Hi, we need a small air-powered guided slide: one straight push-pull axis with a plate on the front that carries tooling. It's for a company that runs its own assembly machines and repairs everything in its own workshop. They press, lift and shuttle parts with these, and they're tired of throwing whole units away over one worn seal. So wear parts should be catalogue items that a fitter can change with hand tools and a bench vice. Figure on 600 a year, at a build cost of about $300.

Travel is 50.8 mm. It has to move 16 kg along its axis, lifting included, on 6 bar; the supply can reach 10.3 bar. Without load it should do 400 mm/s. At full travel the tool face gets pushed sideways with up to 100 N and shouldn't give more than 0.2 mm. Speed must be adjustable separately each way, and the full load mustn't slam at either end. They also want to shorten the outward travel by up to 25 mm. Shops are dusty, with some oil mist. No electrics on the unit, since the machine has its own valve.

Retracted, it must fit in 260 x 125 x 50 mm, including whatever sets the speed and leaving out only the hose fittings. Keep it under 3 kg, because one person swaps it at arm's length. It has to drop onto their existing brackets: a 38.1 mm square, with 1/4 in screws from one side or 5/16-18 threads from the other. Some sit on their narrow side instead, on 1/4-20 threads at 28.6 x 50.8 mm. Tooling bolts to 5/16-18 threads at 92.1 x 25.4 mm, and the air lines are 1/8 NPT.

## Design

**What 16 kg and 100 N ask for**

I allow 0.8 kg for the moving parts, so the slide lifts 16.8 kg x 9.81 = 165 N. The hard case is lifting by retraction, because the rod then takes away piston area. I want about twice the weight, since speed control works by holding back the exhaust and that costs pressure. A 1 in bore with a 3/8 in rod leaves 435 mm², or 261 N at 6 bar, only 1.6 times the load. A 1-1/8 in bore (28.575 mm) leaves 570 mm² and gives 342 N back and 385 N out. I take that.

The side push sets the guides. Two shafts keep the plate from turning. At full travel the tool face stands 97 mm ahead of the front bushings' centres, and the rear ones lie 33 mm further back. So 100 N puts 100 x (97 + 33) / 33 = 394 N on the front pair and 294 N on the rear pair. Plain bronze bushings are cheaper, but at a friction of 0.2 that 688 N would eat 138 N of the 177 N left over when lifting. Ball bushings lose next to nothing. The front ones see 197 N each and are rated at 510 N.

Shaft size follows from the 0.2 mm. With 50 N on each, 1/2 in shafts bend about 0.08 mm at the tool face; 3/8 in shafts would bend 3.2 times as much, 0.24 mm. So 1/2 in it is, at 24 MPa.

**Where the cylinder goes**

I could bore the cylinder into the bearing block, between the shafts. That makes the shortest slide, but the block grows from 70 to over 130 mm, and one scored bore scraps the most expensive piece. This customer pays for repairs, and 260 mm leaves room, so the cylinder becomes a separate unit behind the block, with its rod passing through. The length comes to 235 mm.

The shafts run on past the block, beside the cylinder, and carry the outward stops: a clamp collar with a polyurethane pad on each, landing on the cylinder plate. Loosen the collars, slide them forward, and the travel is shorter. They must pass the cylinder's adjusting needles, which puts the shafts on 79.4 mm centres; a collar then clears a fully open needle by about 2 mm. With 4.8 mm of wall outside the bushings, the block is 111.1 mm wide.

The block is 6061 aluminium. In steel its 235 cm³ or so would add 1.2 kg and break the weight limit. At 600 a year I cut it from bar, since a casting would need tooling and the same finish-boring. Both bushings of a shaft slide from the rear into one bore, with a 1.2 mm steel ring between them and an oiled felt wick inside the ring. The wick is catalogue felt cord, 1/8 in thick and cut 47 mm long with a knife, since a felt ring of this size would have to be made to drawing. The cylinder plate shuts them in with 0.35 mm of end play, so the plate always seats on the block. Lip seals at both ends keep dust out.

The cylinder plate is 6.35 mm steel. The pads land on it, and only 2 mm remains under the sunk heads of the screws that hold the cylinder.

**A cylinder that comes apart**

Head, cushion block, tube, cushion block and cap are stacked and pulled together by four #8-32 x 4-1/2 in socket screws, which cost less than special tie rods. At 1.5 N m each pulls about 1.8 kN (1.5 / (0.2 x 0.00417)), 7.2 kN in all. I allow trapped air to peak at 25 bar, which is 1.6 kN on the bore. The tube is 6063 aluminium; the hard anodising and polish that its seals need aren't in the model yet. Its 3.2 mm wall sees 11 MPa.

The rod seal wears first, so it sits with the wiper in a brass bush that slides into the head and is trapped by the cylinder plate. With the coupling and the plate off, it comes out by hand while the tie rods stay tight. The bush's nose also centres head, plate and block on each other. Running straight in the bush, the rod would wear out a piece made to drawing, so a catalogue sleeve bearing, 3/8 x 1/2 x 1/2 in, is pressed in between seal and wiper. In the bench vice the old one is pushed out toward the wiper, which it takes along, and the new one goes in from the seal's side.

The rod can't be perfectly in line with two shafts. A hexagonal coupling joins it to the tool plate through a loose seat and one screw, whose clearance hole lets it shift 0.2 mm each way before it is tightened.

**Speed and soft ends**

Bought flow controls in the ports would stand some 20 mm out and break the 50 mm limit. I put the valves inside head and cap. The port feeds a cross drilling with a tapered needle at one end and a sprung nitrile ball at the other. Incoming air lifts the ball; exhaust has to pass the needle. In the head the drilling lies 7.9 mm off centre to miss the rod.

Moving downward with the full load, I estimate 0.6 m/s, which is 3 J. The two pads take about 2 J, so pads alone won't do. A brass sleeve on each side of the piston therefore enters a lip seal over the last 12.5 mm and traps air, which bleeds through a second needle. Retraction ends on a thin polyurethane bumper inside the cylinder, so a gap, 3.2 mm at rest, stays open behind the tool plate. A hard landing on the bumper pulls on the tie rods with an estimated 5.4 kN, and air trapped at 25 bar adds 1.6 kN. That 7.0 kN is too close to their 7.2 kN, since the screws' locking patches use up part of the torque. Their true pull has to be worked out and the torque raised to suit.

Cost shapes these pieces. The two cushion blocks are one piece turned over, all four needles and their glands are alike, and the check plugs share the glands' outside. Head, cap and cushion blocks are free-cutting steel from square bar, because they are mostly drilling and threading.

**Putting it together and taking it apart**

The cylinder is built and leak-tested on its own plate, then screwed to the block. The shafts, already on the tool plate, go through the bushings. The coupling's screw is tightened next, with the slide 12.7 mm out so that a 9/16 in spanner fits in the gap. Pads, collars and the ports' shipping plugs come last. Both air lines enter on one broad side, and there are no cables.

For new cylinder seals, the fitter removes tooling, collars and pads, undoes the coupling's screw and four plate screws, and draws the cylinder off backwards. The block stays on the machine. The price is that the tooling must come off first, since it covers the coupling's screw.

**Check against the brief**

- Size: 235 x 111.1 x 41.3 mm retracted, which passes as drawn. The lock may add 25 mm of length at most; whether it does with that has to be worked out.
- Mass: estimated at 2.2 to 2.5 kg from the volumes, which would pass as drawn. The lock and the shock absorbers come on top and may add 0.5 kg together; to be weighed.
- Travel and force: met, 50.8 mm and 342 N against 165 N, before seal friction.
- 400 mm/s: to be tested. I estimate 430 mm/s back and 490 out with the needles open. Separate adjustment each way is met, with one needle for each.
- Side push: bushings and shafts carry it. The shafts give 0.08 mm; bushing play comes on top, to be tested. A 16 kg load carried level weighs 157 N, so it needs support of its own.
- Soft ends with 16 kg: to be tested. I expect cushion peaks of 15 to 19 bar with the needles set for that load. Speed needles left wide open could pass the 25 bar I allow. The peak at that setting has to be worked out, and the cylinder built and pressure-tested for it.
- Shorter travel: the collars cover the 25 mm, but the soft end is missed there. Shortening eats into the air cushion, and by 12.5 mm none is left. The pads then work alone, and their 2 J limits 16 kg to 0.49 m/s. Bought shock absorbers on the collars must replace them and take the load's energy with the speed needles wide open, which is more than the 3 J above, plus the work of the cylinder's push and the load's weight; whether they fit has to be worked out.
- Brackets, tooling and ports: met. The block has the 38.1 mm square for 1/4 in screws or 5/16-18 threads, and 1/4-20 threads at 28.6 x 50.8 mm. The tool plate has 5/16-18 at 92.1 x 25.4 mm, and both ports are 1/8 NPT. No electrics: met.
- Dust and oil mist: to be tested. Lip seals guard the bushings, and a wiper guards the rod.
- Repair: missed in part. Seals, bushings, the rod's sleeve bearing, the wicks' felt cord, bumper and collars are catalogue items that need only hand tools and the vice. The pads are made to drawing, so they must be stocked as spares until the shock absorbers replace them.
- Cost: not costed, so the $300 isn't shown; made and bought pieces have to be priced at 600 a year. Bar stock, repeated pieces and catalogue screws serve it, but the lock and the shock absorbers come on top.

Weak spots remain. The 12.7 mm cap leaves about 1 mm of wall at the mouth of its port; a thicker one would add length. Whether that wall stands the wedging of a tight taper fitting has to be worked out; if not, the cap must grow, which leaves the lock less of the 25 mm. A hanging load falls when the air is vented, so a bought lock must spring shut without air and open only once the cylinder carries the load again. It must hold at least 826 N, the load's 165 N plus the cylinder's 661 N push at 10.3 bar, which may still be on when it shuts; its place, its air line, and the length, mass and cost it adds, have to be worked out. The first stroke after venting is unbraked unless the machine fills the resting side first through a soft-start valve, so every machine must have one; whether this company's machines do is still to be asked. The gaps at tool plate and pads need the machine's guard, and the company must tell us whether its guards cover them. Unless the slide is fully out, a shaft partly hides the front cushion needle, which then wants a ball-ended key.

The model below still shows the slide without the lock and the shock absorbers. Please don't release it until these two, the tube's finish, the soft-start valve, the guard, the tie rods' torque, the cap's wall and the cylinder's pressure test are settled.

design.py (build123d, millimetres) builds the pieces and their assembly, and ends with product, the parts list, where each made piece names the folder of its shop programs. Its other words: bodies: what moves as one, the first standing still; joins: how the copies of a body hold; joints: a tree, each at 0 in the pose drawn; holds_by: the pair that keeps a setting, or hand, or load; flexible: thin and springy; stops: copies that meet at the end of a range; springs: their two ends; order: each copy with the way it comes from, and how far; show: about six seconds of the product at work; stands: false if it is held, hung or bolted down; mounted: what a wall, door or bench holds; comes_out: pulls right out; yearly: how many are made in a year; spec: the ratings, loads, sizes and flows of such a product; drives: what moves each axis; tools: tool points with their payload. Part 1 of 2:

FILE: design.py
"""Pneumatic guided slide: 1-1/8 in bore, 2 in travel, cushioned, with speed controls and stop collars."""
from collections import namedtuple
from math import atan2, cos, degrees, pi, radians, sqrt, tan

from build123d import *

IN = 25.4

# Unified and pipe threads: major diameter, pitch, tap drill
Thread = namedtuple("Thread", "name d pitch drill")
UNF_6 = Thread("6-40", 3.51, IN / 40, 2.85)
UNC_8 = Thread("8-32", 4.17, IN / 32, 3.4)
UNF_10 = Thread("10-32", 4.83, IN / 32, 4.05)
UNC_14 = Thread("1/4-20", 6.35, IN / 20, 5.1)
UNF_14 = Thread("1/4-28", 6.35, IN / 28, 5.45)
UNS_14 = Thread("1/4-40", 6.35, IN / 40, 5.7)
UNC_516 = Thread("5/16-18", 7.94, IN / 18, 6.55)
UNF_516 = Thread("5/16-24", 7.94, IN / 24, 6.9)
NPT_18 = Thread("1/8-27 NPT", 10.2, IN / 27, 11 / 32 * IN)  # ASME B1.20.1, over the truncated roots; its gauge plane lies in the block's face
NPT_TAPER = 1 / 16

# Socket head cap screws, ASME B18.3: thread, length, head diameter, key
Screw = namedtuple("Screw", "thread length head key")
TOOL_SCREW = Screw(UNC_14, 7 / 8 * IN, 3 / 8 * IN, 3 / 16 * IN)
PLATE_SCREW = Screw(UNF_10, 9 / 16 * IN, 5 / 16 * IN, 5 / 32 * IN)
HEAD_SCREW = Screw(UNC_8, 3 / 8 * IN, 0.27 * IN, 9 / 64 * IN)
TIE_ROD = Screw(UNC_8, 9 / 2 * IN, 0.27 * IN, 9 / 64 * IN)  # its head, sunk in the cap
COLLAR_SCREW = Screw(UNC_8, 1 / 2 * IN, 0.27 * IN, 9 / 64 * IN)
CLEAR_8, CLEAR_10, CLEAR_14 = 4.5, 5.2, 17 / 64 * IN
SINK_8, SINK_14, SINK_14_DEPTH = 7.3, 13 / 32 * IN, 9 / 32 * IN

POINT = tan(radians(31))  # height of a 118 degree drill point for each mm of radius
EDGE, MOUTH, LEAD = 0.3, 0.3, 0.5  # edge break; chamfer on screw holes; lead-in of fits
SMALL_LEAD, SOCKET_CHIP_ROOM = 0.2, 0.4  # chamfer on small parts and O-ring seats; room under a broached socket
FIT = 0.05  # play of a pilot, taken off the male part
BUSH_PLAY, STACK_PLAY = 0.15, 0.35  # end play of the rod bush and of each bushing stack, so that the cylinder plate seats on head and block
SEAL_LEAD_L = 0.9  # length of a 30 degree lead-in that a seal passes
SEAL_PRESS = 0.005 * IN  # oversize of a seal's case, as sold

# The axis
STROKE, BORE, ROD_D = 2 * IN, 9 / 8 * IN, 3 / 8 * IN
SHAFT_D, SHAFT_X = IN / 2, 25 / 16 * IN
WORK_BAR, MOST_BAR, CUSHION_BAR = 6, 10.3, 25  # usual and highest supply; the peak that trapped air may reach

# Tool plate
TOOL_W, TOOL_D, TOOL_T, GAP = 17 / 4 * IN, 3 / 2 * IN, 7 / 8 * IN, IN / 8
EDGE_HOLE_X, END_HOLE_Z = 3 / 4 * IN, IN / 2
TOOLING_X, TOOLING_Y, TOOLING_DEPTH = 29 / 16 * IN, IN / 2, IN / 2
END_HOLE_DEPTH = IN / 4
SHAFT_SEAT_D, COUPLING_SEAT_D, SEAT_DEPTH = 0.501 * IN, 17 / 32 * IN, 3 / 16 * IN  # the coupling floats in its seat

# Bearing block
BLOCK_W, BLOCK_D, BLOCK_L = 35 / 8 * IN, 13 / 8 * IN, 11 / 4 * IN
MOUNT_SQUARE = 3 / 2 * IN
MOUNT_SINK_DEPTH, MOUNT_THREAD_DEPTH = 3 / 4 * IN, 5 / 8 * IN
SIDE_HOLE_Y, SIDE_HOLE_SPAN, SIDE_HOLE_DEPTH = 9 / 16 * IN, 2 * IN, 3 / 8 * IN
BUSHING_D, BUSHING_L, BUSHING_SEAT_D = 7 / 8 * IN, 5 / 4 * IN, 0.8755 * IN  # inch series ball bushing and its housing bore
SPACER_D, SPACER_BORE, SPACER_T = 22, 18.5, 1.2  # a steel ring between the two bushings' sleeves
BUSHING_DEPTH = 2 * BUSHING_L + SPACER_T + STACK_PLAY  # the stack lies between the bore's shoulder and the cylinder plate
SHAFT_SEAL_D, SHAFT_SEAL_T = 3 / 4 * IN, IN / 8  # each seal is pressed to the floor of a seat of its own
WICK_BORE, WICK_T = 12, 3  # 1/8 in felt cord, laid round inside the spacer and drawn lightly pressed
PILOT_D, PILOT_L = 3 / 4 * IN, IN / 2  # the rod bush centres head, plate and block on each other
DOWEL_D, DOWEL_L, DOWEL_X, DOWEL_DEPTH = IN / 8, 5 / 8 * IN, -5 / 8 * IN, 6.5
DOWEL_PRESS, DOWEL_SLIP = 0.124 * IN, 0.126 * IN  # under- and oversize reamers

# Cylinder plate
PLATE_W, PLATE_D, PLATE_T = TOOL_W, TOOL_D, IN / 4
PLATE_SCREW_X, PLATE_SCREW_Y, SHAFT_HOLE_D = IN, IN / 2, 9 / 16 * IN
PLATE_THREAD_DEPTH, HEAD_SINK_DEPTH = 9.2, 4.3

# Cylinder: head, cushion block, tube, cushion block, cap
SQUARE, SQUARE_R, SEAM, TIE_XY = 3 / 2 * IN, 1.5, 0.2, 9 / 16 * IN
HEAD_T, CUSHION_T, CAP_T = 3 / 4 * IN, IN / 2, IN / 2
TUBE_D, TUBE_L = 11 / 8 * IN, 3 * IN
TIE_SINK, TIE_THREAD = 5 / 16 * IN, 7 / 8 * IN  # each tie rod goes as deep into the head as it is sunk in the cap
REGISTER_D, REGISTER_BORE, REGISTER_H, RECESS_DEPTH = 27, 24.4, 2.5, 2.7
JOINT_RING, JOINT_SEAT_D, JOINT_SEAT_DEPTH = (28.3, 1.78), 31.9, 1.4  # O-ring AS568-024
SPIGOT_H = 4.3
AIR_SLOT_W, AIR_SLOT_DEPTH, AIR_SLOT_R = 3, 0.6, 12.1  # it leads air past the bumper to the whole piston
TUBE_RING, TUBE_GROOVE_D, TUBE_GROOVE_W, TUBE_GROOVE_Z = (25.12, 1.78), 25.7, 2.4, 0.9  # O-ring AS568-022
CUSHION_BORE, CUSHION_LAND_D, CUSHION_LAND_Z, CUSHION_LAND_L = 13, 11.5, 11.2, 1.2
CUP_H, CUP_ROOM, CUSHION_CUP_D, ROD_CUP_D = 3 / 32 * IN, 3, 5 / 8 * IN, 9 / 16 * IN  # inch series U-cups
CUP_SPREAD = 0.1  # each free lip stands out by this share of the cup's section
ROD_HOLE_D = 10.5

# Rod bush: a cartridge with rod bearing, rod seal and wiper, which slides out of the head once the cylinder plate is off
BUSH_DEPTH, BUSH_FLANGE_D, BUSH_FLANGE_T, FLANGE_PLAY = IN / 4, 22, 1.5, 0.4
BUSH_BORE, WIPER_D, WIPER_T, CUP_LEAD, CUP_LEAD_L = IN / 2, 5 / 8 * IN, IN / 8, 0.35, 0.6
ROD_BEARING_D, ROD_BEARING_BORE, ROD_BEARING_L = 0.502 * IN, 0.377 * IN, IN / 2  # pressed into the bush's bore, flush with the rod seal's seat
BUSH_RING, BUSH_GROOVE_D, BUSH_GROOVE_W, BUSH_GROOVE_Z = (16, 1.5), 16.65, 2, 3

# Ports and valves; depths are measured in from the block's side
VALVE_Z, HEAD_VALVE_Y = IN / 4, -5 / 16 * IN  # from the block joint, and from the middle
CUSHION_NEEDLE_Z, CUSHION_NEEDLE_Y = 17 / 64 * IN, -IN / 4
PORT_THREAD_DEPTH, PORT_DEPTH = 10.3, 11.8  # a short-projection tap leaves 7.9 of full thread, and a tight fitting takes 6.9
NPT_MIDWAY = NPT_18._replace(d=round(NPT_18.d - PORT_THREAD_DEPTH / 2 * NPT_TAPER, 2))  # a taper tap and its thread are listed by their mean size
PORT_WAY_D, PORT_WAY_DEPTH = 3.2, 21
ORIFICE_D, TRANSFER_D, BLEED_D, TRANSFER_X = 2.4, 2, 1.6, 7.4
SECOND_TRANSFER_X, SECOND_TRANSFER_Y = 8.7, 2.5  # the ball's chamber has two ways out, of which the ball can cover only one
AIR_SLOT_ANGLE = degrees(atan2(CUSHION_NEEDLE_Y, TRANSFER_X))
CHAMBER_D, CHAMBER_DEPTH, CUSHION_ORIFICE_DEPTH = 4.2, 12.9, 18
CHECK_DEPTH, BALL_D, POCKET_D, POCKET_DEPTH = 12.6, 3 / 16 * IN, 2.5, 4.5
VENT_W, VENT_DEPTH = 1.5, 0.4  # a slot across the check plug's nose keeps the lifted ball from sealing the spring's pocket
BALL_SEAT_D = 3.9  # a 90 degree cone, which the nitrile ball touches 0.5 outside the orifice
SPRING_D, SPRING_WIRE = 0.088 * IN, 0.008 * IN  # the ball lifts at 0.15 bar

# Needle glands and check plugs have the same outside, and the same bore in the blocks
HEX_AF, HEX_T, HEX_FACE_D = 3 / 8 * IN, 2.2, 9.3
FITTING_RING, FITTING_SEAT_D, FITTING_NECK_D, FITTING_NECK_L = (5.5, 1), 7.1, 5.5, 1.3  # the O-ring lies in the neck
FITTING_THREAD_L, FITTING_L, FITTING_THREAD_DEPTH = 8, 8.5, 9
GLAND_THREAD_L, GLAND_BORE = 4.7, 4.1  # the needle's thread, and behind it the bore for its collar

# Needle: taper, neck, a collar with an O-ring, and a threaded stem with a socket for a ball-ended key
NEEDLE_L, NEEDLE_KEY, NEEDLE_SOCKET = 18.1, IN / 16, 2
NEEDLE_TIP_D, NEEDLE_NECK_D, NEEDLE_TAPER, NEEDLE_TURNS = 1.8, 3, 10, 3  # fully open, it passes the rated speed
NEEDLE_RING, NEEDLE_GROOVE_W, NEEDLE_LAND, NEEDLE_RELIEF_D, NEEDLE_RELIEF_L = (2.5, 1), 1.3, 1, 2.7, 1
OPEN_TURNS = (1, 1, 0.5, 0.5)  # the setting for the full payload: in head, cap, front and rear cushion block

# Shipping plugs
PORT_PLUG_D, PORT_PLUG_T, PORT_PLUG_L, PORT_PLUG_CUP, PORT_PLUG_POST = 9 / 16 * IN, 1, 4.5, 8.6, 4

# Piston and rod
PISTON_D, PISTON_T = 28.3, 17 / 32 * IN  # it clears the front cushion block until the pads have given 1.7
PISTON_GROOVE_D, PISTON_GROOVE_W, PISTON_LAND, PISTON_CUP_H = 7 / 8 * IN, 3.5, 1, IN / 8
WEAR_GROOVE_D, WEAR_GROOVE_W, WEAR_W, WEAR_GAP = IN, 2.5, 3 / 32 * IN, 1.5
STUD_D, STUD_END, STUD_THREAD_L = IN / 4, 9, 11
STUD_RING, STUD_SEAT_D, STUD_SEAT_DEPTH = (6.07, 1.78), 9.15, 2.3  # O-ring AS568-010
SLEEVE_D, SLEEVE_L, SLEEVE_NOSE_L, SLEEVE_NOSE = 7 / 16 * IN, 11 / 16 * IN, 1.5, 0.5
SLEEVE_FLANGE_D, SLEEVE_FLANGE_T = 15.5, 2.5  # sunk in the piston, it bears on 117 mm2 round the O-ring's seat
BUMPER_D, BUMPER_BORE, BUMPER_T = 7 / 8 * IN, 13 / 32 * IN, IN / 16  # the retract stop, on the piston's core
SPEAR_NECK_D = 10.6  # the bumper grips this neck, behind the spear's shoulder
SPEAR_KEY, SPEAR_SOCKET = IN / 4, 4
FLATS_AF, FLATS_Z, FLATS_L, CENTRE_HOLE = 9 / 32 * IN, 19, 7, 1.6
ROD_THREAD_L, ROD_RUN_OUT, ROD_NOSE, ROD_ENGAGED = 5 / 8 * IN, 1.5, 0.8, 9
ROD_NECK_D, ROD_NECK_END, ROD_RAMP = 8.7, 27, 15  # thread and flats pass inside the seal's free lip, which only the ramp opens
COUPLING_AF, COUPLING_L, COUPLING_FOOT_D, COUPLING_FOOT_L, COUPLING_THREAD_DEPTH = 9 / 16 * IN, 5 / 4 * IN, IN / 2, IN / 4, 12
COUPLING_FACE_D, JAM_NUT_AF, JAM_NUT_FACE_D, JAM_NUT_T = 14, IN / 2, 12.4, 3 / 16 * IN
END_THREAD_DEPTH = 14  # in the shafts and the coupling

# Shafts and stops
SHAFT_OVERHANG, SHAFT_CHAMFER = 7 / 8 * IN + STROKE, 0.5
SHAFT_KEY, SHAFT_SOCKET, SHAFT_PILOT_D = IN / 4, 4, 6  # a key holds the shaft by its soft core while its screw is turned
SOCKET_RELIEF_D = 2  # the cutter runs out into each corner of that socket
SOCKET_RELIEF_R = (SHAFT_KEY + FIT) / 2 / cos(radians(30)) - SOCKET_RELIEF_D / 2 + FIT
PAD_D, PAD_T, PAD_BORE = 15 / 16 * IN, IN / 4, 12.3
COLLAR_D, COLLAR_T, COLLAR_SLIT, COLLAR_SCREW_X, COLLAR_SEAT_Y = 9 / 8 * IN, 13 / 32 * IN, 1.5, 10.2, -5.5

# Heights above the tool face, retracted
SEAT_Z = TOOL_T - SEAT_DEPTH
BLOCK_Z = TOOL_T + GAP
PLATE_Z = BLOCK_Z + BLOCK_L
HEAD_Z = PLATE_Z + PLATE_T
FRONT_JOINT_Z = HEAD_Z + HEAD_T
TUBE_Z = FRONT_JOINT_Z + CUSHION_T
REAR_JOINT_Z = TUBE_Z + TUBE_L + CUSHION_T
PISTON_Z = TUBE_Z + TUBE_L - SPIGOT_H - BUMPER_T - PISTON_T
PAD_Z = HEAD_Z + STROKE
SHAFT_L = HEAD_Z + SHAFT_OVERHANG - SEAT_Z
ROD_Z = SEAT_Z + COUPLING_L - ROD_ENGAGED
ROD_SHOULDER = PISTON_Z - SLEEVE_L - ROD_Z
ROD_L = ROD_SHOULDER + SLEEVE_L + PISTON_T + STUD_END

# Valve seats
NEEDLE_SEAT_DEPTH = CHAMBER_DEPTH + (CHAMBER_D - ORIFICE_D) / 2 * POINT
NEEDLE_SHUT_DEPTH = NEEDLE_SEAT_DEPTH + (ORIFICE_D - NEEDLE_TIP_D) / 2 / tan(radians(NEEDLE_TAPER))
NEEDLE_SHOULDER = NEEDLE_SHUT_DEPTH - NEEDLE_TURNS * UNF_6.pitch - (GLAND_THREAD_L - HEX_T)  # above the tip; fully open, it meets the gland
NEEDLE_GROOVE_Z = NEEDLE_SHOULDER - NEEDLE_LAND - NEEDLE_GROOVE_W
BALL_SEAT_DEPTH = CHECK_DEPTH + (UNS_14.drill - BALL_SEAT_D) / 2 * POINT
BALL_DEPTH = BALL_SEAT_DEPTH + BALL_SEAT_D / 2 - BALL_D / sqrt(2)
SPRING_L = BALL_DEPTH - sqrt(BALL_D**2 - (SPRING_D - 2 * SPRING_WIRE) ** 2) / 2 - (FITTING_L - POCKET_DEPTH)
BALL_LIFT = BALL_DEPTH - FITTING_L - sqrt(BALL_D**2 - POCKET_D**2) / 2

UP, DOWN = (Align.CENTER, Align.CENTER, Align.MIN), (Align.CENTER, Align.CENTER, Align.MAX)
SIDES = (-1, 1)


def corners(a, b):
    return [(-a, -b), (a, -b), (a, b), (-a, b)]


def facing(normal, points):
    """Places on a face, with z pointing out of it."""
    return Locations(*[Plane(origin=p, z_dir=normal) for p in points])


def drilled_depth(thread, depth):
    """Depth of the full drill under a blind thread."""
    return round(depth + 1.5 * thread.pitch + 0.15, 1)


def bored(d, depth, mouth=0):
    """A flat-bottomed hole at the current places."""
    Cylinder(d / 2, depth, align=DOWN, mode=Mode.SUBTRACT)
    if mouth:
        Cone(d / 2, d / 2 + mouth, mouth, align=DOWN, mode=Mode.SUBTRACT)


def drilled(d, depth, mouth=0):
    """A hole that ends in the drill's point."""
    bored(d, depth, mouth)
    with Locations((0, 0, -depth)):
        Cone(0, d / 2, d / 2 * POINT, align=DOWN, mode=Mode.SUBTRACT)


def tapped(thread, depth):
    """A blind tapped hole."""
    bored(thread.d, depth, MOUTH)
    drilled(thread.drill, drilled_depth(thread, depth))


def hexagon(across_flats):
    with BuildSketch() as sketch:
        RegularPolygon(across_flats / 2, 6, major_radius=False)
    return sketch.sketch


def socket_pilot(key):
    """The drill for a broached hexagon socket."""
    return round(key * 1.02 * 20 + 0.49) / 20


def outline(*points):
    """Half the section of a round piece, from (diameter, z) points."""
    with BuildSketch(Plane.XZ) as sketch:
        Polygon(*[(d / 2, z) for d, z in points], align=None)
    return sketch.sketch


def slab(width, depth):
    """A rectangle with broken corners."""
    with BuildSketch() as sketch:
        Rectangle(width, depth)
        chamfer(sketch.vertices(), EDGE)
    return sketch.sketch


def square_bar():
    with BuildSketch() as sketch:
        RectangleRounded(SQUARE, SQUARE, SQUARE_R)
    return sketch.sketch


def end_edges(part):
    faces = part.faces().sort_by(Axis.Z)
    return faces[0].edges() + faces[-1].edges()


def fitting_bore(depth):
    """O-ring seat and thread for a gland or plug, drilled on to that depth."""
    bored(FITTING_SEAT_D, FITTING_NECK_L, SMALL_LEAD)
    bored(UNS_14.d, FITTING_THREAD_DEPTH)
    drilled(UNS_14.drill, depth)


def needle_bore():
    """The gland's bore, and the chamber over the needle's seat."""
    fitting_bore(drilled_depth(UNS_14, FITTING_THREAD_DEPTH))
    drilled(CHAMBER_D, CHAMBER_DEPTH)


def transfer_places(y):
    """On the joint face: one hole over the needle's chamber, two over the ball's."""
    return [(TRANSFER_X, y, 0), (-TRANSFER_X, y, 0), (-SECOND_TRANSFER_X, y + SECOND_TRANSFER_Y, 0)]


def speed_control(y, z):
    """The port feeds a cross drilling with a needle seat at one end and a ball seat at the other."""
    with facing((0, -1, 0), [(0, -SQUARE / 2, z)]):  # 1/8 NPT port
        Cone((NPT_18.d - PORT_THREAD_DEPTH * NPT_TAPER) / 2, NPT_18.d / 2, PORT_THREAD_DEPTH, align=DOWN, mode=Mode.SUBTRACT)
        Cone(0, NPT_18.d / 2 + MOUTH, NPT_18.d / 2 + MOUTH, align=DOWN, mode=Mode.SUBTRACT)
        bored(NPT_18.drill, PORT_DEPTH)
    with facing((1, 0, 0), [(SQUARE / 2, y, z)]):
        needle_bore()
        bored(ORIFICE_D, SQUARE)
    with facing((-1, 0, 0), [(-SQUARE / 2, y, z)]):
        fitting_bore(CHECK_DEPTH)
        with Locations((0, 0, -BALL_SEAT_DEPTH)):
            Cone(0, BALL_SEAT_D / 2, BALL_SEAT_D / 2, align=DOWN, mode=Mode.SUBTRACT)
    with facing((0, 0, -z), transfer_places(y)):  # from both chambers to the cushion block
        drilled(TRANSFER_D, VALVE_Z)


def make_tool_plate():
    with BuildPart() as plate:
        extrude(slab(TOOL_W, TOOL_D), TOOL_T)
        chamfer(end_edges(plate), EDGE)
        with facing((0, 0, -1), [(x, 0, 0) for x in (-SHAFT_X, 0, SHAFT_X)]):
            bored(SINK_14, SINK_14_DEPTH, MOUTH)
            bored(CLEAR_14, TOOL_T)
        with Locations(*[(side * SHAFT_X, 0, TOOL_T) for side in SIDES]):
            bored(SHAFT_SEAT_D, SEAT_DEPTH, LEAD)
        with Locations((0, 0, TOOL_T)):
            bored(COUPLING_SEAT_D, SEAT_DEPTH, LEAD)
        with facing((0, 0, -1), corners(TOOLING_X, TOOLING_Y)):  # 5/16-18 from the face, or 1/4 in screws from behind
            bored(UNC_516.d, TOOLING_DEPTH, MOUTH)
            bored(UNC_516.drill, TOOL_T)
        with Locations(*[(x, y, TOOL_T) for x, y in corners(TOOLING_X, TOOLING_Y)]):
            bored(SINK_14, SINK_14_DEPTH)
        for side in SIDES:
            with facing((0, side, 0), [(x * EDGE_HOLE_X, side * TOOL_D / 2, TOOL_T / 2) for x in SIDES]):
                tapped(UNC_14, SIDE_HOLE_DEPTH)
            with facing((side, 0, 0), [(side * TOOL_W / 2, 0, END_HOLE_Z)]):
                tapped(UNC_14, END_HOLE_DEPTH)
    return plate.part


def make_bearing_block():
    mounts = [(x, BLOCK_L / 2 + z) for x, z in corners(MOUNT_SQUARE / 2, MOUNT_SQUARE / 2)]
    with BuildPart() as block:
        extrude(slab(BLOCK_W, BLOCK_D), BLOCK_L)
        chamfer(end_edges(block), EDGE)
        with Locations(*[(side * SHAFT_X, 0, BLOCK_L) for side in SIDES]):
            bored(BUSHING_SEAT_D, BUSHING_DEPTH, LEAD)
            bored(SHAFT_HOLE_D, BLOCK_L)
        with facing((0, 0, -1), [(side * SHAFT_X, 0, 0) for side in SIDES]):  # seats of the front shaft seals
            bored(SHAFT_SEAL_D, SHAFT_SEAL_T, EDGE)
        for way, z in ((-1, 0), (1, BLOCK_L)):
            with facing((0, 0, way), [(0, 0, z)]):
                bored(PILOT_D, BLOCK_L, LEAD)
        with facing((0, -1, 0), [(x, -BLOCK_D / 2, z) for x, z in mounts]):  # 1/4 in screws from this side
            bored(SINK_14, MOUNT_SINK_DEPTH, MOUTH)
            bored(UNC_516.drill, BLOCK_D)
        with facing((0, 1, 0), [(x, BLOCK_D / 2, z) for x, z in mounts]):  # 5/16-18 from the other
            bored(UNC_516.d, MOUNT_THREAD_DEPTH, MOUTH)
        for side in SIDES:
            with facing((side, 0, 0), [(side * BLOCK_W / 2, y, BLOCK_L / 2 + z) for y, z in corners(SIDE_HOLE_Y, SIDE_HOLE_SPAN / 2)]):
                tapped(UNC_14, SIDE_HOLE_DEPTH)
        with Locations(*[(x, y, BLOCK_L) for x, y in corners(PLATE_SCREW_X, PLATE_SCREW_Y)]):
            tapped(UNF_10, PLATE_THREAD_DEPTH)
        with Locations((DOWEL_X, 0, BLOCK_L)):
            drilled(DOWEL_SLIP, DOWEL_DEPTH, EDGE)
    return block.part


def make_cylinder_plate():
    with BuildPart() as plate:
        extrude(slab(PLATE_W, PLATE_D), PLATE_T)
        chamfer(end_edges(plate), EDGE)
        with Locations(*[(side * SHAFT_X, 0, PLATE_T) for side in SIDES]):
            bored(SHAFT_HOLE_D, PLATE_T, MOUTH)
        with Locations((0, 0, PLATE_T)):
            bored(PILOT_D, PLATE_T, LEAD)
        with Locations((DOWEL_X, 0, PLATE_T)):
            bored(DOWEL_PRESS, PLATE_T, EDGE)
        with Locations(*[(x, y, PLATE_T) for x, y in corners(PLATE_SCREW_X, PLATE_SCREW_Y)]):
            bored(CLEAR_10, PLATE_T)
        with facing((0, 0, -1), [(side * SHAFT_X, 0, 0) for side in SIDES]):  # seats of the rear shaft seals
            bored(SHAFT_SEAL_D, SHAFT_SEAL_T, EDGE)
        with facing((0, 0, -1), corners(TIE_XY, TIE_XY)):
            bored(SINK_8, HEAD_SINK_DEPTH)
            bored(CLEAR_8, PLATE_T)
    return plate.part


def bush_seat():
    """The head's bore for the rod bush, from the mounting face in."""
    recess, flange = BUSH_FLANGE_D + FLANGE_PLAY, BUSH_FLANGE_T + BUSH_PLAY - HEAD_T
    return [(recess, -HEAD_T), (recess, flange), (PILOT_D + 2 * LEAD, flange), (PILOT_D, flange + SEAL_LEAD_L), (PILOT_D, BUSH_DEPTH - HEAD_T)]


def make_head():
    """Its joint face lies at z = 0, its mounting face below."""
    with BuildPart() as head:
        extrude(square_bar(), -HEAD_T)
        chamfer(end_edges(head), SEAM)
        Cylinder((REGISTER_D - FIT) / 2, REGISTER_H, align=UP)
        chamfer(head.edges().sort_by(Axis.Z)[-1], SMALL_LEAD)
        Cylinder(REGISTER_BORE / 2, REGISTER_H, align=UP, mode=Mode.SUBTRACT)
        bored(ROD_HOLE_D, HEAD_T, LEAD)
        revolve(outline((0, -HEAD_T), *bush_seat(), (0, BUSH_DEPTH - HEAD_T)), Axis.Z, mode=Mode.SUBTRACT)
        with Locations(*corners(TIE_XY, TIE_XY)):  # tie rods from above, the plate's screws from below
            bored(UNC_8.d, HEAD_T, MOUTH)
        with facing((0, 0, -1), [(DOWEL_X, 0, -HEAD_T)]):
            drilled(DOWEL_SLIP, DOWEL_DEPTH, EDGE)
        speed_control(HEAD_VALVE_Y, -VALVE_Z)
    return head.part


def make_cap():
    """Its joint face lies at z = 0."""
    with BuildPart() as cap:
        extrude(square_bar(), CAP_T)
        chamfer(end_edges(cap), SEAM)
        Cylinder((REGISTER_D - FIT) / 2, REGISTER_H, align=DOWN)
        chamfer(cap.edges().sort_by(Axis.Z)[0], SMALL_LEAD)
        Cylinder(REGISTER_BORE / 2, REGISTER_H, align=DOWN, mode=Mode.SUBTRACT)
        with Locations(*[(x, y, CAP_T) for x, y in corners(TIE_XY, TIE_XY)]):
            bored(SINK_8, TIE_SINK, MOUTH)
            bored(CLEAR_8, CAP_T)
        speed_control(0, VALVE_Z)
        with facing((0, -1, 0), [(0, -SQUARE / 2, VALVE_Z)]):
            drilled(PORT_WAY_D, PORT_WAY_DEPTH)
    return cap.part


def make_cushion_block():
    """Its joint face lies at z = 0, the tube's spigot points up."""
    top, cup = CUSHION_T + SPIGOT_H, CUSHION_LAND_Z + CUSHION_LAND_L
    with BuildPart() as block:
        extrude(square_bar(), CUSHION_T)
        chamfer(block.faces().sort_by(Axis.Z)[-1].edges(), SEAM)
        Cylinder((BORE - FIT) / 2, top, align=UP)
        chamfer(block.edges().sort_by(Axis.Z)[-1], EDGE)
        with Locations((0, 0, CUSHION_T + TUBE_GROOVE_Z)):
            Cylinder(BORE / 2, TUBE_GROOVE_W, align=UP, mode=Mode.SUBTRACT)
            Cylinder(TUBE_GROOVE_D / 2, TUBE_GROOVE_W, align=UP)
        revolve(outline((0, 0), (JOINT_SEAT_D, 0), (JOINT_SEAT_D, JOINT_SEAT_DEPTH), (REGISTER_D + 2 * SMALL_LEAD, JOINT_SEAT_DEPTH),
                        (REGISTER_D, JOINT_SEAT_DEPTH + SMALL_LEAD), (REGISTER_D, RECESS_DEPTH), (CUSHION_BORE, RECESS_DEPTH), (CUSHION_BORE, CUSHION_LAND_Z),
                        (CUSHION_LAND_D, CUSHION_LAND_Z), (CUSHION_LAND_D, cup), (CUSHION_CUP_D, cup), (CUSHION_CUP_D, cup + CUP_ROOM),
                        (CUSHION_BORE, cup + CUP_ROOM), (CUSHION_BORE, top), (0, top)), Axis.Z, mode=Mode.SUBTRACT)
        with BuildSketch(Plane.XY.offset(top)):  # from the middle bore over the bleed hole
            with PolarLocations((AIR_SLOT_R - AIR_SLOT_W / 2) / 2, 1, AIR_SLOT_ANGLE):
                SlotCenterToCenter(AIR_SLOT_R - AIR_SLOT_W / 2, AIR_SLOT_W)
        extrude(amount=-AIR_SLOT_DEPTH, mode=Mode.SUBTRACT)
        with Locations(*[(x, y, CUSHION_T) for x, y in corners(TIE_XY, TIE_XY)]):
            bored(CLEAR_8, CUSHION_T)
        with facing((1, 0, 0), [(SQUARE / 2, CUSHION_NEEDLE_Y, CUSHION_NEEDLE_Z)]):  # its orifice opens into the middle bore
            needle_bore()
            drilled(ORIFICE_D, CUSHION_ORIFICE_DEPTH)
        with Locations((TRANSFER_X, CUSHION_NEEDLE_Y, top)):  # trapped air bleeds to the needle
            drilled(BLEED_D, top - CUSHION_NEEDLE_Z)
    return block.part


def make_tube():
    with BuildPart() as tube:
        revolve(outline((TUBE_D, 0), (TUBE_D, TUBE_L), (BORE + 2 * LEAD, TUBE_L), (BORE, TUBE_L - SEAL_LEAD_L), (BORE, SEAL_LEAD_L),
                        (BORE + 2 * LEAD, 0)), Axis.Z)
    return tube.part


def bush_outside():
    """From the head's end and from the nose, each up to the flange; the nose tapers, which leaves room for the wiper to spread it."""
    d, top = PILOT_D - FIT, BUSH_DEPTH - BUSH_PLAY
    return [(d - 2 * EDGE, top), (d, top - EDGE), (d, BUSH_FLANGE_T)], [(d - 2 * EDGE, -PILOT_L), (d, WIPER_T - PILOT_L), (d, 0)]


def cup_pocket():
    """The rod seal goes in heel first, through a mouth that is wider than its free lip."""
    top = BUSH_DEPTH - BUSH_PLAY
    return [(ROD_CUP_D + 2 * CUP_LEAD, top), (ROD_CUP_D, top - CUP_LEAD_L), (ROD_CUP_D, BUSH_DEPTH - CUP_ROOM),
            (BUSH_BORE + 2 * SMALL_LEAD, BUSH_DEPTH - CUP_ROOM), (BUSH_BORE, BUSH_DEPTH - CUP_ROOM - SMALL_LEAD)]


def make_rod_bush():
    """Its flange bears on the cylinder plate at z = 0."""
    inner, nose = bush_outside()
    with BuildPart() as bush:
        revolve(outline((BUSH_BORE, -PILOT_L), *nose, (BUSH_FLANGE_D, 0), (BUSH_FLANGE_D, BUSH_FLANGE_T), *inner[::-1], *cup_pocket()), Axis.Z)
        with BuildSketch(Plane.XZ):
            with Locations((BUSH_GROOVE_D / 2, BUSH_GROOVE_Z)):
                Rectangle(PILOT_D - BUSH_GROOVE_D, BUSH_GROOVE_W, align=Align.MIN)
        revolve(axis=Axis.Z, mode=Mode.SUBTRACT)
        with facing((0, 0, -1), [(0, 0, -PILOT_L)]):
            bored(WIPER_D, WIPER_T, EDGE)
    return bush.part


def make_piston():
    with BuildPart() as piston:
        Cylinder(PISTON_D / 2, PISTON_T, align=UP)
        chamfer(end_edges(piston), EDGE)
        with Locations((0, 0, PISTON_LAND), (0, 0, PISTON_T - PISTON_LAND - PISTON_GROOVE_W)):
            Cylinder(PISTON_D, PISTON_GROOVE_W, align=UP, mode=Mode.SUBTRACT)
            Cylinder(PISTON_GROOVE_D / 2, PISTON_GROOVE_W, align=UP)
        with Locations((0, 0, PISTON_T / 2)):
            Cylinder(PISTON_D, WEAR_GROOVE_W, mode=Mode.SUBTRACT)
            Cylinder(WEAR_GROOVE_D / 2, WEAR_GROOVE_W)
        with facing((0, 0, -1), [(0, 0, 0)]):
            bored(SLEEVE_FLANGE_D + FLANGE_PLAY, SLEEVE_FLANGE_T, EDGE)
            bored(STUD_D, PISTON_T)
        with facing((0, 0, -1), [(0, 0, SLEEVE_FLANGE_T)]):
            bored(STUD_SEAT_D, STUD_SEAT_DEPTH, SMALL_LEAD)
    return piston.part


def rod_end(d):
    """From the tip over thread and neck, and up the ramp to diameter d."""
    neck = ROD_THREAD_L + ROD_RUN_OUT
    return [(UNF_516.d - 2 * ROD_NOSE, 0), (UNF_516.d, ROD_NOSE), (UNF_516.d, neck), (ROD_NECK_D, neck + LEAD), (ROD_NECK_D, ROD_NECK_END),
            (d, ROD_NECK_END + (d - ROD_NECK_D) / 2 / tan(radians(ROD_RAMP)))]


def make_piston_rod():
    with BuildPart() as rod:
        revolve(outline((0, 0), *rod_end(ROD_D), (ROD_D, ROD_SHOULDER), (STUD_D - FIT, ROD_SHOULDER),
                        (STUD_D - FIT, ROD_L - LEAD), (STUD_D - FIT - 2 * LEAD, ROD_L), (CENTRE_HOLE, ROD_L),
                        (0, ROD_L - CENTRE_HOLE / 2 / tan(radians(30)))), Axis.Z)
        with Locations(*[(0, side * (FLATS_AF + ROD_D) / 2, FLATS_Z) for side in SIDES]):  # for a 9/32 in spanner
            Box(ROD_D, ROD_D, FLATS_L, align=UP, mode=Mode.SUBTRACT)
    return rod.part


def turned_corners(across_flats, face):
    """The diameter round a hexagon's corners, and how far a 30 degree chamfer from diameter face runs down to it."""
    corner = across_flats / cos(radians(30)) + 0.2
    return corner, (corner - face) / 2 * tan(radians(30))


def make_rod_coupling():
    corner, drop = turned_corners(COUPLING_AF, COUPLING_FACE_D)
    with BuildPart() as coupling:
        revolve(outline((0, 0), (COUPLING_FOOT_D - 2 * LEAD, 0), (COUPLING_FOOT_D, LEAD), (COUPLING_FOOT_D, COUPLING_FOOT_L),
                        (COUPLING_FACE_D, COUPLING_FOOT_L), (corner, COUPLING_FOOT_L + drop), (corner, COUPLING_L - drop),
                        (COUPLING_FACE_D, COUPLING_L), (0, COUPLING_L)), Axis.Z)
        extrude(hexagon(COUPLING_AF), COUPLING_L, mode=Mode.INTERSECT)
        with Locations((0, 0, COUPLING_L)):
            tapped(UNF_516, COUPLING_THREAD_DEPTH)
        with facing((0, 0, -1), [(0, 0, 0)]):
            bored(UNC_14.d, END_THREAD_DEPTH, MOUTH)
            bored(UNC_14.drill, COUPLING_L)
    return coupling.part


def sleeve_outline():
    """The nose, which leads into the cushion cup, points up."""
    return outline((0, 0), (SLEEVE_D, 0), (SLEEVE_D, SLEEVE_L - SLEEVE_NOSE_L), (SLEEVE_D - 2 * SLEEVE_NOSE, SLEEVE_L), (0, SLEEVE_L))


def make_cushion_sleeve():
    with BuildPart() as sleeve:
        revolve(sleeve_outline(), Axis.Z)
        Cylinder(SLEEVE_FLANGE_D / 2, SLEEVE_FLANGE_T, align=DOWN)
        with Locations((0, 0, SLEEVE_L)):
            bored(STUD_D, SLEEVE_L + SLEEVE_FLANGE_T, SMALL_LEAD)
    return sleeve.part


def make_cushion_spear():
    """The rear cushion sleeve, which is also the piston's nut."""
    with BuildPart() as spear:
        revolve(sleeve_outline(), Axis.Z)
        Cylinder(SLEEVE_D, BUMPER_T, align=UP, mode=Mode.SUBTRACT)
        Cylinder(SPEAR_NECK_D / 2, BUMPER_T, align=UP)
        with facing((0, 0, -1), [(0, 0, 0)]):
            bored(UNF_14.d, SLEEVE_L, MOUTH)
        with Locations((0, 0, SLEEVE_L)):
            drilled(socket_pilot(SPEAR_KEY), SPEAR_SOCKET + SOCKET_CHIP_ROOM)
        extrude(Pos(0, 0, SLEEVE_L) * hexagon(SPEAR_KEY), -SPEAR_SOCKET, mode=Mode.SUBTRACT)
    return spear.part


def needle_point():
    """From the tip up to the collar."""
    taper, collar = (NEEDLE_NECK_D - NEEDLE_TIP_D) / 2 / tan(radians(NEEDLE_TAPER)), NEEDLE_GROOVE_Z - NEEDLE_LAND
    return [(NEEDLE_TIP_D, 0), (NEEDLE_NECK_D, taper), (NEEDLE_NECK_D, collar), (GLAND_BORE - FIT, collar)]


def needle_stem():
    """From the top down to the collar."""
    return [(UNF_6.d - 2 * EDGE, NEEDLE_L), (UNF_6.d, NEEDLE_L - EDGE), (UNF_6.d, NEEDLE_SHOULDER), (GLAND_BORE - FIT, NEEDLE_SHOULDER)]


def make_needle():
    with BuildPart() as needle:
        revolve(outline((0, 0), *needle_point(), *needle_stem()[::-1], (0, NEEDLE_L)), Axis.Z)
        for d, z, width in ((NEEDLE_RING[0], NEEDLE_GROOVE_Z, NEEDLE_GROOVE_W), (NEEDLE_RELIEF_D, NEEDLE_SHOULDER, NEEDLE_RELIEF_L)):
            with Locations((0, 0, z)):
                Cylinder(GLAND_BORE, width, align=UP, mode=Mode.SUBTRACT)
                Cylinder(d / 2, width, align=UP)
        with Locations((0, 0, NEEDLE_L)):
            drilled(socket_pilot(NEEDLE_KEY), NEEDLE_SOCKET + SOCKET_CHIP_ROOM)
        extrude(Pos(0, 0, NEEDLE_L) * hexagon(NEEDLE_KEY), -NEEDLE_SOCKET, mode=Mode.SUBTRACT)
    return needle.part


def fitting_outline():
    """A hexagon head above z = 0, its corners turned at 30 degrees, on a 1/4-40 shank with a plain nose."""
    (corner, drop), flank = turned_corners(HEX_AF, HEX_FACE_D), (UNS_14.d - FITTING_NECK_D) / 2
    return outline((0, HEX_T), (HEX_FACE_D, HEX_T), (corner, HEX_T - drop), (corner, 0), (FITTING_NECK_D, 0),
                   (FITTING_NECK_D, -FITTING_NECK_L), (UNS_14.d, -FITTING_NECK_L), (UNS_14.d, flank - FITTING_THREAD_L),
                   (FITTING_NECK_D, -FITTING_THREAD_L), (FITTING_NECK_D, -FITTING_L), (0, -FITTING_L))


def make_needle_gland():
    """The needle goes in from the nose, so it can't be screwed out under pressure."""
    with BuildPart() as gland:
        revolve(fitting_outline(), Axis.Z)
        extrude(hexagon(HEX_AF), HEX_AF, both=True, mode=Mode.INTERSECT)
        Hole(UNF_6.d / 2)
        with facing((0, 0, -1), [(0, 0, -FITTING_L)]):
            bored(GLAND_BORE, FITTING_L + HEX_T - GLAND_THREAD_L, SMALL_LEAD)
    return gland.part


def make_check_plug():
    with BuildPart() as plug:
        revolve(fitting_outline(), Axis.Z)
        extrude(hexagon(HEX_AF), HEX_AF, both=True, mode=Mode.INTERSECT)
        with facing((0, 0, -1), [(0, 0, -FITTING_L)]):
            bored(POCKET_D, POCKET_DEPTH)
            Box(UNS_14.d, VENT_W, VENT_DEPTH, align=DOWN, mode=Mode.SUBTRACT)
    return plug.part


def make_guide_shaft():
    with BuildPart() as shaft:
        Cylinder(SHAFT_D / 2, SHAFT_L, align=UP)
        chamfer(end_edges(shaft), SHAFT_CHAMFER)
        with facing((0, 0, -1), [(0, 0, 0)]):
            tapped(UNC_14, END_THREAD_DEPTH)
        with Locations((0, 0, SHAFT_L)):
            drilled(SHAFT_PILOT_D, SHAFT_SOCKET + SOCKET_CHIP_ROOM, LEAD)
            with PolarLocations(SOCKET_RELIEF_R, 6):
                bored(SOCKET_RELIEF_D, SHAFT_SOCKET)
        extrude(Pos(0, 0, SHAFT_L) * hexagon(SHAFT_KEY + FIT), -SHAFT_SOCKET, mode=Mode.SUBTRACT)
    return shaft.part


def make_shock_pad():
    with BuildPart() as pad:
        Cylinder(PAD_D / 2, PAD_T, align=UP)
        Hole(PAD_BORE / 2)
    return pad.part


def make_bushing_spacer():
    with BuildPart() as spacer:
        Cylinder(SPACER_D / 2, SPACER_T, align=UP)
        Hole(SPACER_BORE / 2)
    return spacer.part


# Bought parts


def make_screw(size):
    with BuildPart() as screw:
        Cylinder(size.thread.d / 2, size.length, align=DOWN)
        Cylinder(size.head / 2, size.thread.d, align=UP)
        chamfer(end_edges(screw), size.thread.d / 10)
        extrude(Pos(0, 0, size.thread.d) * hexagon(size.key), -0.6 * size.thread.d, mode=Mode.SUBTRACT)
    return screw.part


def make_stop_collar():
    """The slit points to +x, the screw goes in from -y."""
    with BuildPart() as collar:
        Cylinder(COLLAR_D / 2, COLLAR_T)
        Hole(SHAFT_SEAT_D / 2)
        chamfer(collar.edges().filter_by(GeomType.CIRCLE), EDGE)
        with facing((0, -1, 0), [(COLLAR_SCREW_X, -COLLAR_D / 2, 0)]):
            bored(SINK_8, COLLAR_D / 2 + COLLAR_SEAT_Y)
            bored(CLEAR_8, COLLAR_D / 2)
            bored(UNC_8.d, COLLAR_D)
        Box(COLLAR_D, COLLAR_SLIT, COLLAR_T, align=(Align.MIN, Align.CENTER, Align.CENTER), mode=Mode.SUBTRACT)
    return collar.part


def make_bumper():
    with BuildPart() as bumper:
        Cylinder(BUMPER_D / 2, BUMPER_T, align=UP)
        Hole(BUMPER_BORE / 2)
    return bumper.part


def make_check_spring():
    with BuildPart() as spring:
        Cylinder(SPRING_D / 2, SPRING_L, align=UP)
        Hole(SPRING_D / 2 - SPRING_WIRE)
    return spring.part


def make_jam_nut():
    corner, drop = turned_corners(JAM_NUT_AF, JAM_NUT_FACE_D)
    with BuildPart() as nut:
        revolve(outline((UNF_516.d, 0), (JAM_NUT_FACE_D, 0), (corner, drop), (corner, JAM_NUT_T - drop), (JAM_NUT_FACE_D, JAM_NUT_T),
                        (UNF_516.d, JAM_NUT_T)), Axis.Z)
        extrude(hexagon(JAM_NUT_AF), JAM_NUT_T, mode=Mode.INTERSECT)
    return nut.part


def make_dowel():
    with BuildPart() as dowel:
        Cylinder(DOWEL_D / 2, DOWEL_L)
        chamfer(end_edges(dowel), EDGE)
    return dowel.part


def make_ball_bushing():
    with BuildPart() as bushing:
        Cylinder(BUSHING_D / 2, BUSHING_L, align=UP)
        chamfer(end_edges(bushing), 0.4)
        with Locations((0, 0, 3.6), (0, 0, BUSHING_L - 4.8)):  # its grooves for retaining rings
            Cylinder(BUSHING_D, 1.2, align=UP, mode=Mode.SUBTRACT)
            Cylinder(BUSHING_D / 2 - 0.7, 1.2, align=UP)
        with Locations((0, 0, 0), (0, 0, BUSHING_L - 0.6)):  # the ball retainer lies inside the sleeve
            Cylinder(BUSHING_D / 2 - 2, 0.6, align=UP, mode=Mode.SUBTRACT)
        Hole(SHAFT_D / 2 + 0.02)
    return bushing.part


def make_rod_bearing():
    """Its end at z = 0 lies under the rod seal."""
    with BuildPart() as bearing:
        Cylinder(ROD_BEARING_D / 2, ROD_BEARING_L, align=DOWN)
        chamfer(end_edges(bearing), SMALL_LEAD)
        Hole(ROD_BEARING_BORE / 2)
    return bearing.part


def make_lip_seal(shaft, seat, height):
    """A lip in a steel case; the lip, drawn free, points down, away from the bearing."""
    case, lip = seat + SEAL_PRESS, shaft - 0.4
    with BuildPart() as seal:
        revolve(outline((case, 0), (case, height - EDGE), (case - 2 * EDGE, height), (shaft + 1.6, height), (lip, 0.6), (lip, 0.2),
                        (shaft + 1.2, 0.2), (shaft + 3.2, height - 1.2), (seat - 2, height - 1.2), (seat - 2, 0)), Axis.Z)
    return seal.part


def make_u_cup(inner, outer, height):
    """The heel lies on z = 0; the lips, drawn free, spread toward the pressure above."""
    w = outer - inner
    lip_in, lip_out = inner - CUP_SPREAD * w, outer + CUP_SPREAD * w
    with BuildPart() as cup:
        revolve(outline((inner + 0.03 * w, 0), (outer - 0.03 * w, 0), (outer, 0.4 * height), (lip_out, 0.75 * height), (lip_out, 0.9 * height),
                        (outer - 0.22 * w, height), (outer - 0.42 * w, 0.5 * height), (inner + 0.42 * w, 0.5 * height), (inner + 0.22 * w, height),
                        (lip_in, 0.9 * height), (lip_in, 0.75 * height), (inner, 0.4 * height)), Axis.Z)
    return cup.part


def make_o_ring(bore, cord):
    with BuildPart() as ring:
        Torus((bore + cord) / 2, cord / 2)
    return ring.part


def make_wear_ring():
    with BuildPart() as ring:
        Cylinder((BORE - FIT) / 2, WEAR_W)
        Hole(WEAR_GROOVE_D / 2)
        Box(BORE, WEAR_GAP, WEAR_W, align=(Align.MIN, Align.CENTER, Align.CENTER), mode=Mode.SUBTRACT)
    return ring.part


def make_check_ball():
    with BuildPart() as ball:
        Sphere(BALL_D / 2)
    return ball.part


def make_port_plug():
    with BuildPart() as plug:
        Cylinder(PORT_PLUG_D / 2, PORT_PLUG_T, align=UP)
        fillet(plug.edges().sort_by(Axis.Z)[-1], 0.6)
        Cylinder(NPT_MIDWAY.d / 2, PORT_PLUG_L, align=DOWN)  # its soft thread runs in by hand
        with Locations((0, 0, PORT_PLUG_T)):
            bored(PORT_PLUG_CUP, PORT_PLUG_L, 0.7)
            Cylinder(PORT_PLUG_POST / 2, PORT_PLUG_L, align=DOWN)
    return plug.part

# Where the copies stand
OVER = Rot(180, 0, 0)
SHAFTS = [Pos(side * SHAFT_X, 0, 0) for side in SIDES]
FRONT_CUSHION, REAR_CUSHION = Pos(0, 0, FRONT_JOINT_Z), Pos(0, 0, REAR_JOINT_Z) * OVER
CUSHIONS = (FRONT_CUSHION, REAR_CUSHION)
COLLARS = [SHAFTS[0] * Pos(0, 0, PAD_Z + PAD_T + COLLAR_T / 2) * Rot(0, 180, 0), SHAFTS[1] * Pos(0, 0, PAD_Z + PAD_T + COLLAR_T / 2)]
SPEED_VALVES = [(HEAD_VALVE_Y, FRONT_JOINT_Z - VALVE_Z), (0, REAR_JOINT_Z + VALVE_Z)]
CUSHION_VALVES = [(CUSHION_NEEDLE_Y, FRONT_JOINT_Z + CUSHION_NEEDLE_Z), (-CUSHION_NEEDLE_Y, REAR_JOINT_Z - CUSHION_NEEDLE_Z)]
GLANDS = [Location(Plane((SQUARE / 2, y, z), (0, 1, 0), (1, 0, 0))) for y, z in SPEED_VALVES + CUSHION_VALVES]
CHECKS = [Location(Plane((-SQUARE / 2, y, z), (0, 0, 1), (-1, 0, 0))) for y, z in SPEED_VALVES]
PORTS = [Location(Plane((0, -SQUARE / 2, z), (1, 0, 0), (0, -1, 0))) for _, z in SPEED_VALVES]
NEEDLE_TIPS = [at * Pos(0, 0, turns * UNF_6.pitch - NEEDLE_SHUT_DEPTH) for at, turns in zip(GLANDS, OPEN_TURNS)]
PISTON_CUPS = [Pos(0, 0, PISTON_Z + PISTON_LAND + PISTON_GROOVE_W) * OVER, Pos(0, 0, PISTON_Z + PISTON_T - PISTON_LAND - PISTON_GROOVE_W)]
BUSHING_Z = PLATE_Z - BUSHING_DEPTH
SPACER_Z = BUSHING_Z + BUSHING_L

if __name__ == "__main__":
    shaft, pad, collar, wick = make_guide_shaft(), make_shock_pad(), make_stop_collar(), make_o_ring(WICK_BORE, WICK_T)
    cushion_block, spacer = make_cushion_block(), make_bushing_spacer()
    needle, gland, check_plug, spring, ball = make_needle(), make_needle_gland(), make_check_plug(), make_check_spring(), make_check_ball()
    bushing, shaft_seal, port_plug = make_ball_bushing(), make_lip_seal(SHAFT_D, SHAFT_SEAL_D, SHAFT_SEAL_T), make_port_plug()
    piston_cup, cushion_cup = make_u_cup(PISTON_GROOVE_D, BORE, PISTON_CUP_H), make_u_cup(SLEEVE_D, CUSHION_CUP_D, CUP_H)
    joint_ring, tube_ring, needle_ring, fitting_ring = (make_o_ring(*size) for size in (JOINT_RING, TUBE_RING, NEEDLE_RING, FITTING_RING))
    tool_screw, plate_screw, head_screw, tie_rod, collar_screw = map(make_screw, (TOOL_SCREW, PLATE_SCREW, HEAD_SCREW, TIE_ROD, COLLAR_SCREW))
    assembly = Compound(children=[
        Pos(0, 0, BLOCK_Z) * make_bearing_block(),  # Bearing block-1
        *[at * Pos(0, 0, z) * bushing for z in (BUSHING_Z, SPACER_Z + SPACER_T) for at in SHAFTS],  # Ball bushing
        *[at * Pos(0, 0, SPACER_Z) * spacer for at in SHAFTS],  # Bushing spacer
        *[at * Pos(0, 0, SPACER_Z + SPACER_T / 2) * wick for at in SHAFTS],  # Oil wick
        *[at * end * shaft_seal for end in (Pos(0, 0, BLOCK_Z), Pos(0, 0, PLATE_Z + SHAFT_SEAL_T) * OVER) for at in SHAFTS],  # Shaft seal
        Pos(0, 0, PLATE_Z) * make_cylinder_plate(),  # Cylinder plate-1
        Pos(DOWEL_X, 0, PLATE_Z + PLATE_T / 2) * make_dowel(),  # Dowel-1
        *[Pos(x, y, HEAD_Z) * plate_screw for x, y in corners(PLATE_SCREW_X, PLATE_SCREW_Y)],  # Plate screw
        *[Pos(x, y, PLATE_Z + HEAD_SINK_DEPTH) * OVER * head_screw for x, y in corners(TIE_XY, TIE_XY)],  # Head screw
        Pos(0, 0, FRONT_JOINT_Z) * make_head(),  # Head-1
        Pos(0, 0, HEAD_Z) * make_rod_bush(),  # Rod bush-1
        Pos(0, 0, HEAD_Z + BUSH_DEPTH - CUP_ROOM) * make_rod_bearing(),  # Rod bearing-1
        Pos(0, 0, HEAD_Z + BUSH_DEPTH - CUP_ROOM) * make_u_cup(ROD_D, ROD_CUP_D, CUP_H),  # Rod seal-1
        Pos(0, 0, HEAD_Z + BUSH_GROOVE_Z + BUSH_GROOVE_W / 2) * make_o_ring(*BUSH_RING),  # Bush O-ring-1
        Pos(0, 0, HEAD_Z - PILOT_L) * make_lip_seal(ROD_D, WIPER_D, WIPER_T),  # Rod wiper-1
        *[at * cushion_block for at in CUSHIONS],  # Cushion block
        *[at * Pos(0, 0, CUSHION_LAND_Z + CUSHION_LAND_L) * cushion_cup for at in CUSHIONS],  # Cushion seal
        *[at * Pos(0, 0, JOINT_SEAT_DEPTH / 2) * joint_ring for at in CUSHIONS],  # Joint O-ring
        *[at * Pos(0, 0, CUSHION_T + TUBE_GROOVE_Z + TUBE_GROOVE_W / 2) * tube_ring for at in CUSHIONS],  # Tube O-ring
        Pos(0, 0, TUBE_Z) * make_tube(),  # Tube-1
        Pos(0, 0, REAR_JOINT_Z) * make_cap(),  # Cap-1
        *[Pos(x, y, REAR_JOINT_Z + CAP_T - TIE_SINK) * tie_rod for x, y in corners(TIE_XY, TIE_XY)],  # Tie rod
        *[at * needle for at in NEEDLE_TIPS],  # Needle
        *[at * Pos(0, 0, NEEDLE_GROOVE_Z + NEEDLE_GROOVE_W / 2) * needle_ring for at in NEEDLE_TIPS],  # Needle O-ring
        *[at * gland for at in GLANDS],  # Needle gland
        *[at * Pos(0, 0, -BALL_DEPTH) * ball for at in CHECKS],  # Check ball
        *[at * Pos(0, 0, POCKET_DEPTH - FITTING_L - SPRING_L) * spring for at in CHECKS],  # Check spring
        *[at * Pos(0, 0, -FITTING_NECK_L / 2) * fitting_ring for at in GLANDS + CHECKS],  # Fitting O-ring
        *[at * check_plug for at in CHECKS],  # Check plug
        *[at * port_plug for at in PORTS],  # Port plug
        Pos(0, 0, 0) * make_tool_plate(),  # Tool plate-1
        *[at * Pos(0, 0, SEAT_Z) * shaft for at in SHAFTS],  # Guide shaft
        *[Pos(x, 0, SINK_14_DEPTH) * OVER * tool_screw for x in (-SHAFT_X, SHAFT_X, 0)],  # Tool plate screw
        *[at * Pos(0, 0, PAD_Z) * pad for at in SHAFTS],  # Shock pad
        *[at * collar for at in COLLARS],  # Stop collar
        *[at * Pos(COLLAR_SCREW_X, COLLAR_SEAT_Y, 0) * Rot(90, 0, 0) * collar_screw for at in COLLARS],  # Collar screw
        Pos(0, 0, SEAT_Z) * make_rod_coupling(),  # Rod coupling-1
        Pos(0, 0, SEAT_Z + COUPLING_L) * make_jam_nut(),  # Jam nut-1
        Pos(0, 0, ROD_Z) * make_piston_rod(),  # Piston rod-1
        Pos(0, 0, PISTON_Z) * OVER * make_cushion_sleeve(),  # Cushion sleeve-1
        Pos(0, 0, PISTON_Z + SLEEVE_FLANGE_T + STUD_SEAT_DEPTH / 2) * make_o_ring(*STUD_RING),  # Piston O-ring-1
        Pos(0, 0, PISTON_Z) * make_piston(),  # Piston-1
        *[at * piston_cup for at in PISTON_CUPS],  # Piston seal
        Pos(0, 0, PISTON_Z + PISTON_T / 2) * make_wear_ring(),  # Wear ring-1
        Pos(0, 0, PISTON_Z + PISTON_T) * make_bumper(),  # Bumper-1
        Pos(0, 0, PISTON_Z + PISTON_T) * make_cushion_spear(),  # Cushion spear-1
    ])


def copies(name, *numbers):
    return [f"{name}-{n}" for n in numbers]


def thread(size, male, start, end):
    return {"male": male, "d": size.d, "pitch": round(size.pitch, 3), **({"taper": "1:16"} if "NPT" in size.name else {}), "from": start, "to": end}


def male(size, start, end):
    return thread(size, True, [0, 0, start], [0, 0, end])


def made(folder, material, finish, *threads):
    return {"folder": folder, "material": material, "finish": finish, **({"threads": list(threads)} if threads else {})}


def bought_screw(size, length, threaded=None):
    return {"bought": f"socket head cap screw {size.thread.name} x {length} in, ASME B18.3, with locking patch", "material": "alloy steel",
            "finish": "blackened steel", "threads": [male(size.thread, (threaded or size.length) - size.length, -size.length)]}


def bought_seal(name):
    return {"bought": name, "material": "rubber NBR", "finish": "black rubber"}


def bought_o_ring(size):
    return {"bought": "ORING {}x{}".format(*size), "material": "rubber NBR", "finish": "black rubber"}


def valve_threads(y, z, check=True):
    side = SQUARE / 2
    return [thread(UNS_14, False, [side - FITTING_NECK_L, y, z], [side - FITTING_THREAD_DEPTH, y, z]),
            *check * [thread(UNS_14, False, [FITTING_NECK_L - side, y, z], [FITTING_THREAD_DEPTH - side, y, z]),
                      thread(NPT_MIDWAY, False, [0, -side, z], [0, PORT_THREAD_DEPTH - side, z])]]


def put(names, way, travel):
    return {"put": [names] if isinstance(names, str) else names, "from": way, "travel": travel}


def fit_needle(n):
    return [put(f"@needle valve {n}", RIGHT, 20)]


def fit_check(n):
    return [put(f"Check ball-{n}", LEFT, 20), put(f"@check plug {n}", LEFT, 15)]


def force(bar, rod=0):
    return round(bar / 10 * pi / 4 * (BORE**2 - rod**2))


ABOVE, BELOW, RIGHT, LEFT, FRONT = [0, 0, 1], [0, 0, -1], [1, 0, 0], [-1, 0, 0], [0, -1, 0]
ALUMINIUM, STEEL, BRASS, BRONZE = "aluminium 6061-T6", "free-cutting steel 11SMnPb30", "brass C360", "sintered bronze"
CLAMP_COLLAR = {"bought": "one-piece clamp collar 1/2 x 1-1/8 x 13/32 in, with its 8-32 screw", "material": "steel", "finish": "blackened steel"}
NEEDLES = ("extend speed needle", "retract speed needle", "extend cushion needle", "retract cushion needle")
# Both stops are set alike, to shorten the travel. Each pad grips its shaft by itself, and is pushed along with the collar
TRAVEL_STOPS = ("left travel stop", "right travel stop")
CHECK_VALVES = ("head check ball", "cap check ball")
SHIPPING_PLUGS = ("head shipping plug", "cap shipping plug")  # they make way for the air lines' fittings

# Supply: air to 150 psi from the machine's 5/2 valve; the cap's port extends, the head's retracts. There are no electrics.
# Each way in: port, check ball, two transfer holes, cushion bore, past the cushion cup's lips, piston.
# Each way out: cushion bore (for the last 1/2 in, the bleed hole and cushion needle), transfer hole, speed needle, port.
# Nothing holds a hanging load once the air is vented, and the machine's guard must cover the gaps at tool plate and pads.
# After venting, the machine fills the resting side first, through a soft-start valve: the needles brake only a chamber that holds air.
# Stopping limits: 2 J on the two pads (1.6 kN on each collar, which holds 3) and 1.3 J on the bumper. With 16 kg and the needles as set,
# the slide runs at 0.3 m/s, or 0.6 downward, the cushions peak at 15 bar (19 at the highest supply), and it lands with 0.35 J at most.
# Collars that are set in by over 1/2 in stop it before the cushion: the pads' 2 J then allow 0.49 m/s with 16 kg.
product = {
    "name": "Pneumatic guided slide, 1-1/8 in bore x 2 in travel",
    "yearly": 600,
    "pieces": {
        "Bearing block": made("bearing_block", ALUMINIUM, "#3f4444 anodised aluminium"),
        "Tool plate": made("tool_plate", ALUMINIUM, "#3f4444 anodised aluminium"),
        "Cylinder plate": made("cylinder_plate", "mild steel S235", "zinc steel"),
        "Guide shaft": made("guide_shaft", "hardened shaft steel", "ground steel"),
        "Shock pad": made("shock_pad", "TPU", "dark grey rubber"),
        "Bushing spacer": made("bushing_spacer", "stainless steel 304", "stainless steel"),
        "Head": made("head", STEEL, "zinc steel", *valve_threads(HEAD_VALVE_Y, -VALVE_Z),
                     *[thread(UNC_8, False, [x, y, 0], [x, y, -HEAD_T]) for x, y in corners(TIE_XY, TIE_XY)]),
        "Cap": made("cap", STEEL, "zinc steel", *valve_threads(0, VALVE_Z)),
        "Cushion block": made("cushion_block", STEEL, "zinc steel", *valve_threads(CUSHION_NEEDLE_Y, CUSHION_NEEDLE_Z, check=False)),
        "Tube": made("tube", "aluminium 6063-T6", "aluminium"),
        "Rod bush": made("rod_bush", BRASS, "brass"),
        "Piston": made("piston", ALUMINIUM, "aluminium"),
        "Piston rod": made("piston_rod", "steel C45", "chrome", male(UNF_516, 0, ROD_THREAD_L), male(UNF_14, ROD_L - STUD_THREAD_L, ROD_L)),
        "Rod coupling": made("rod_coupling", STEEL, "zinc steel", thread(UNF_516, False, [0, 0, COUPLING_L], [0, 0, COUPLING_L - COUPLING_THREAD_DEPTH])),
        "Cushion sleeve": made("cushion_sleeve", BRASS, "brass"),
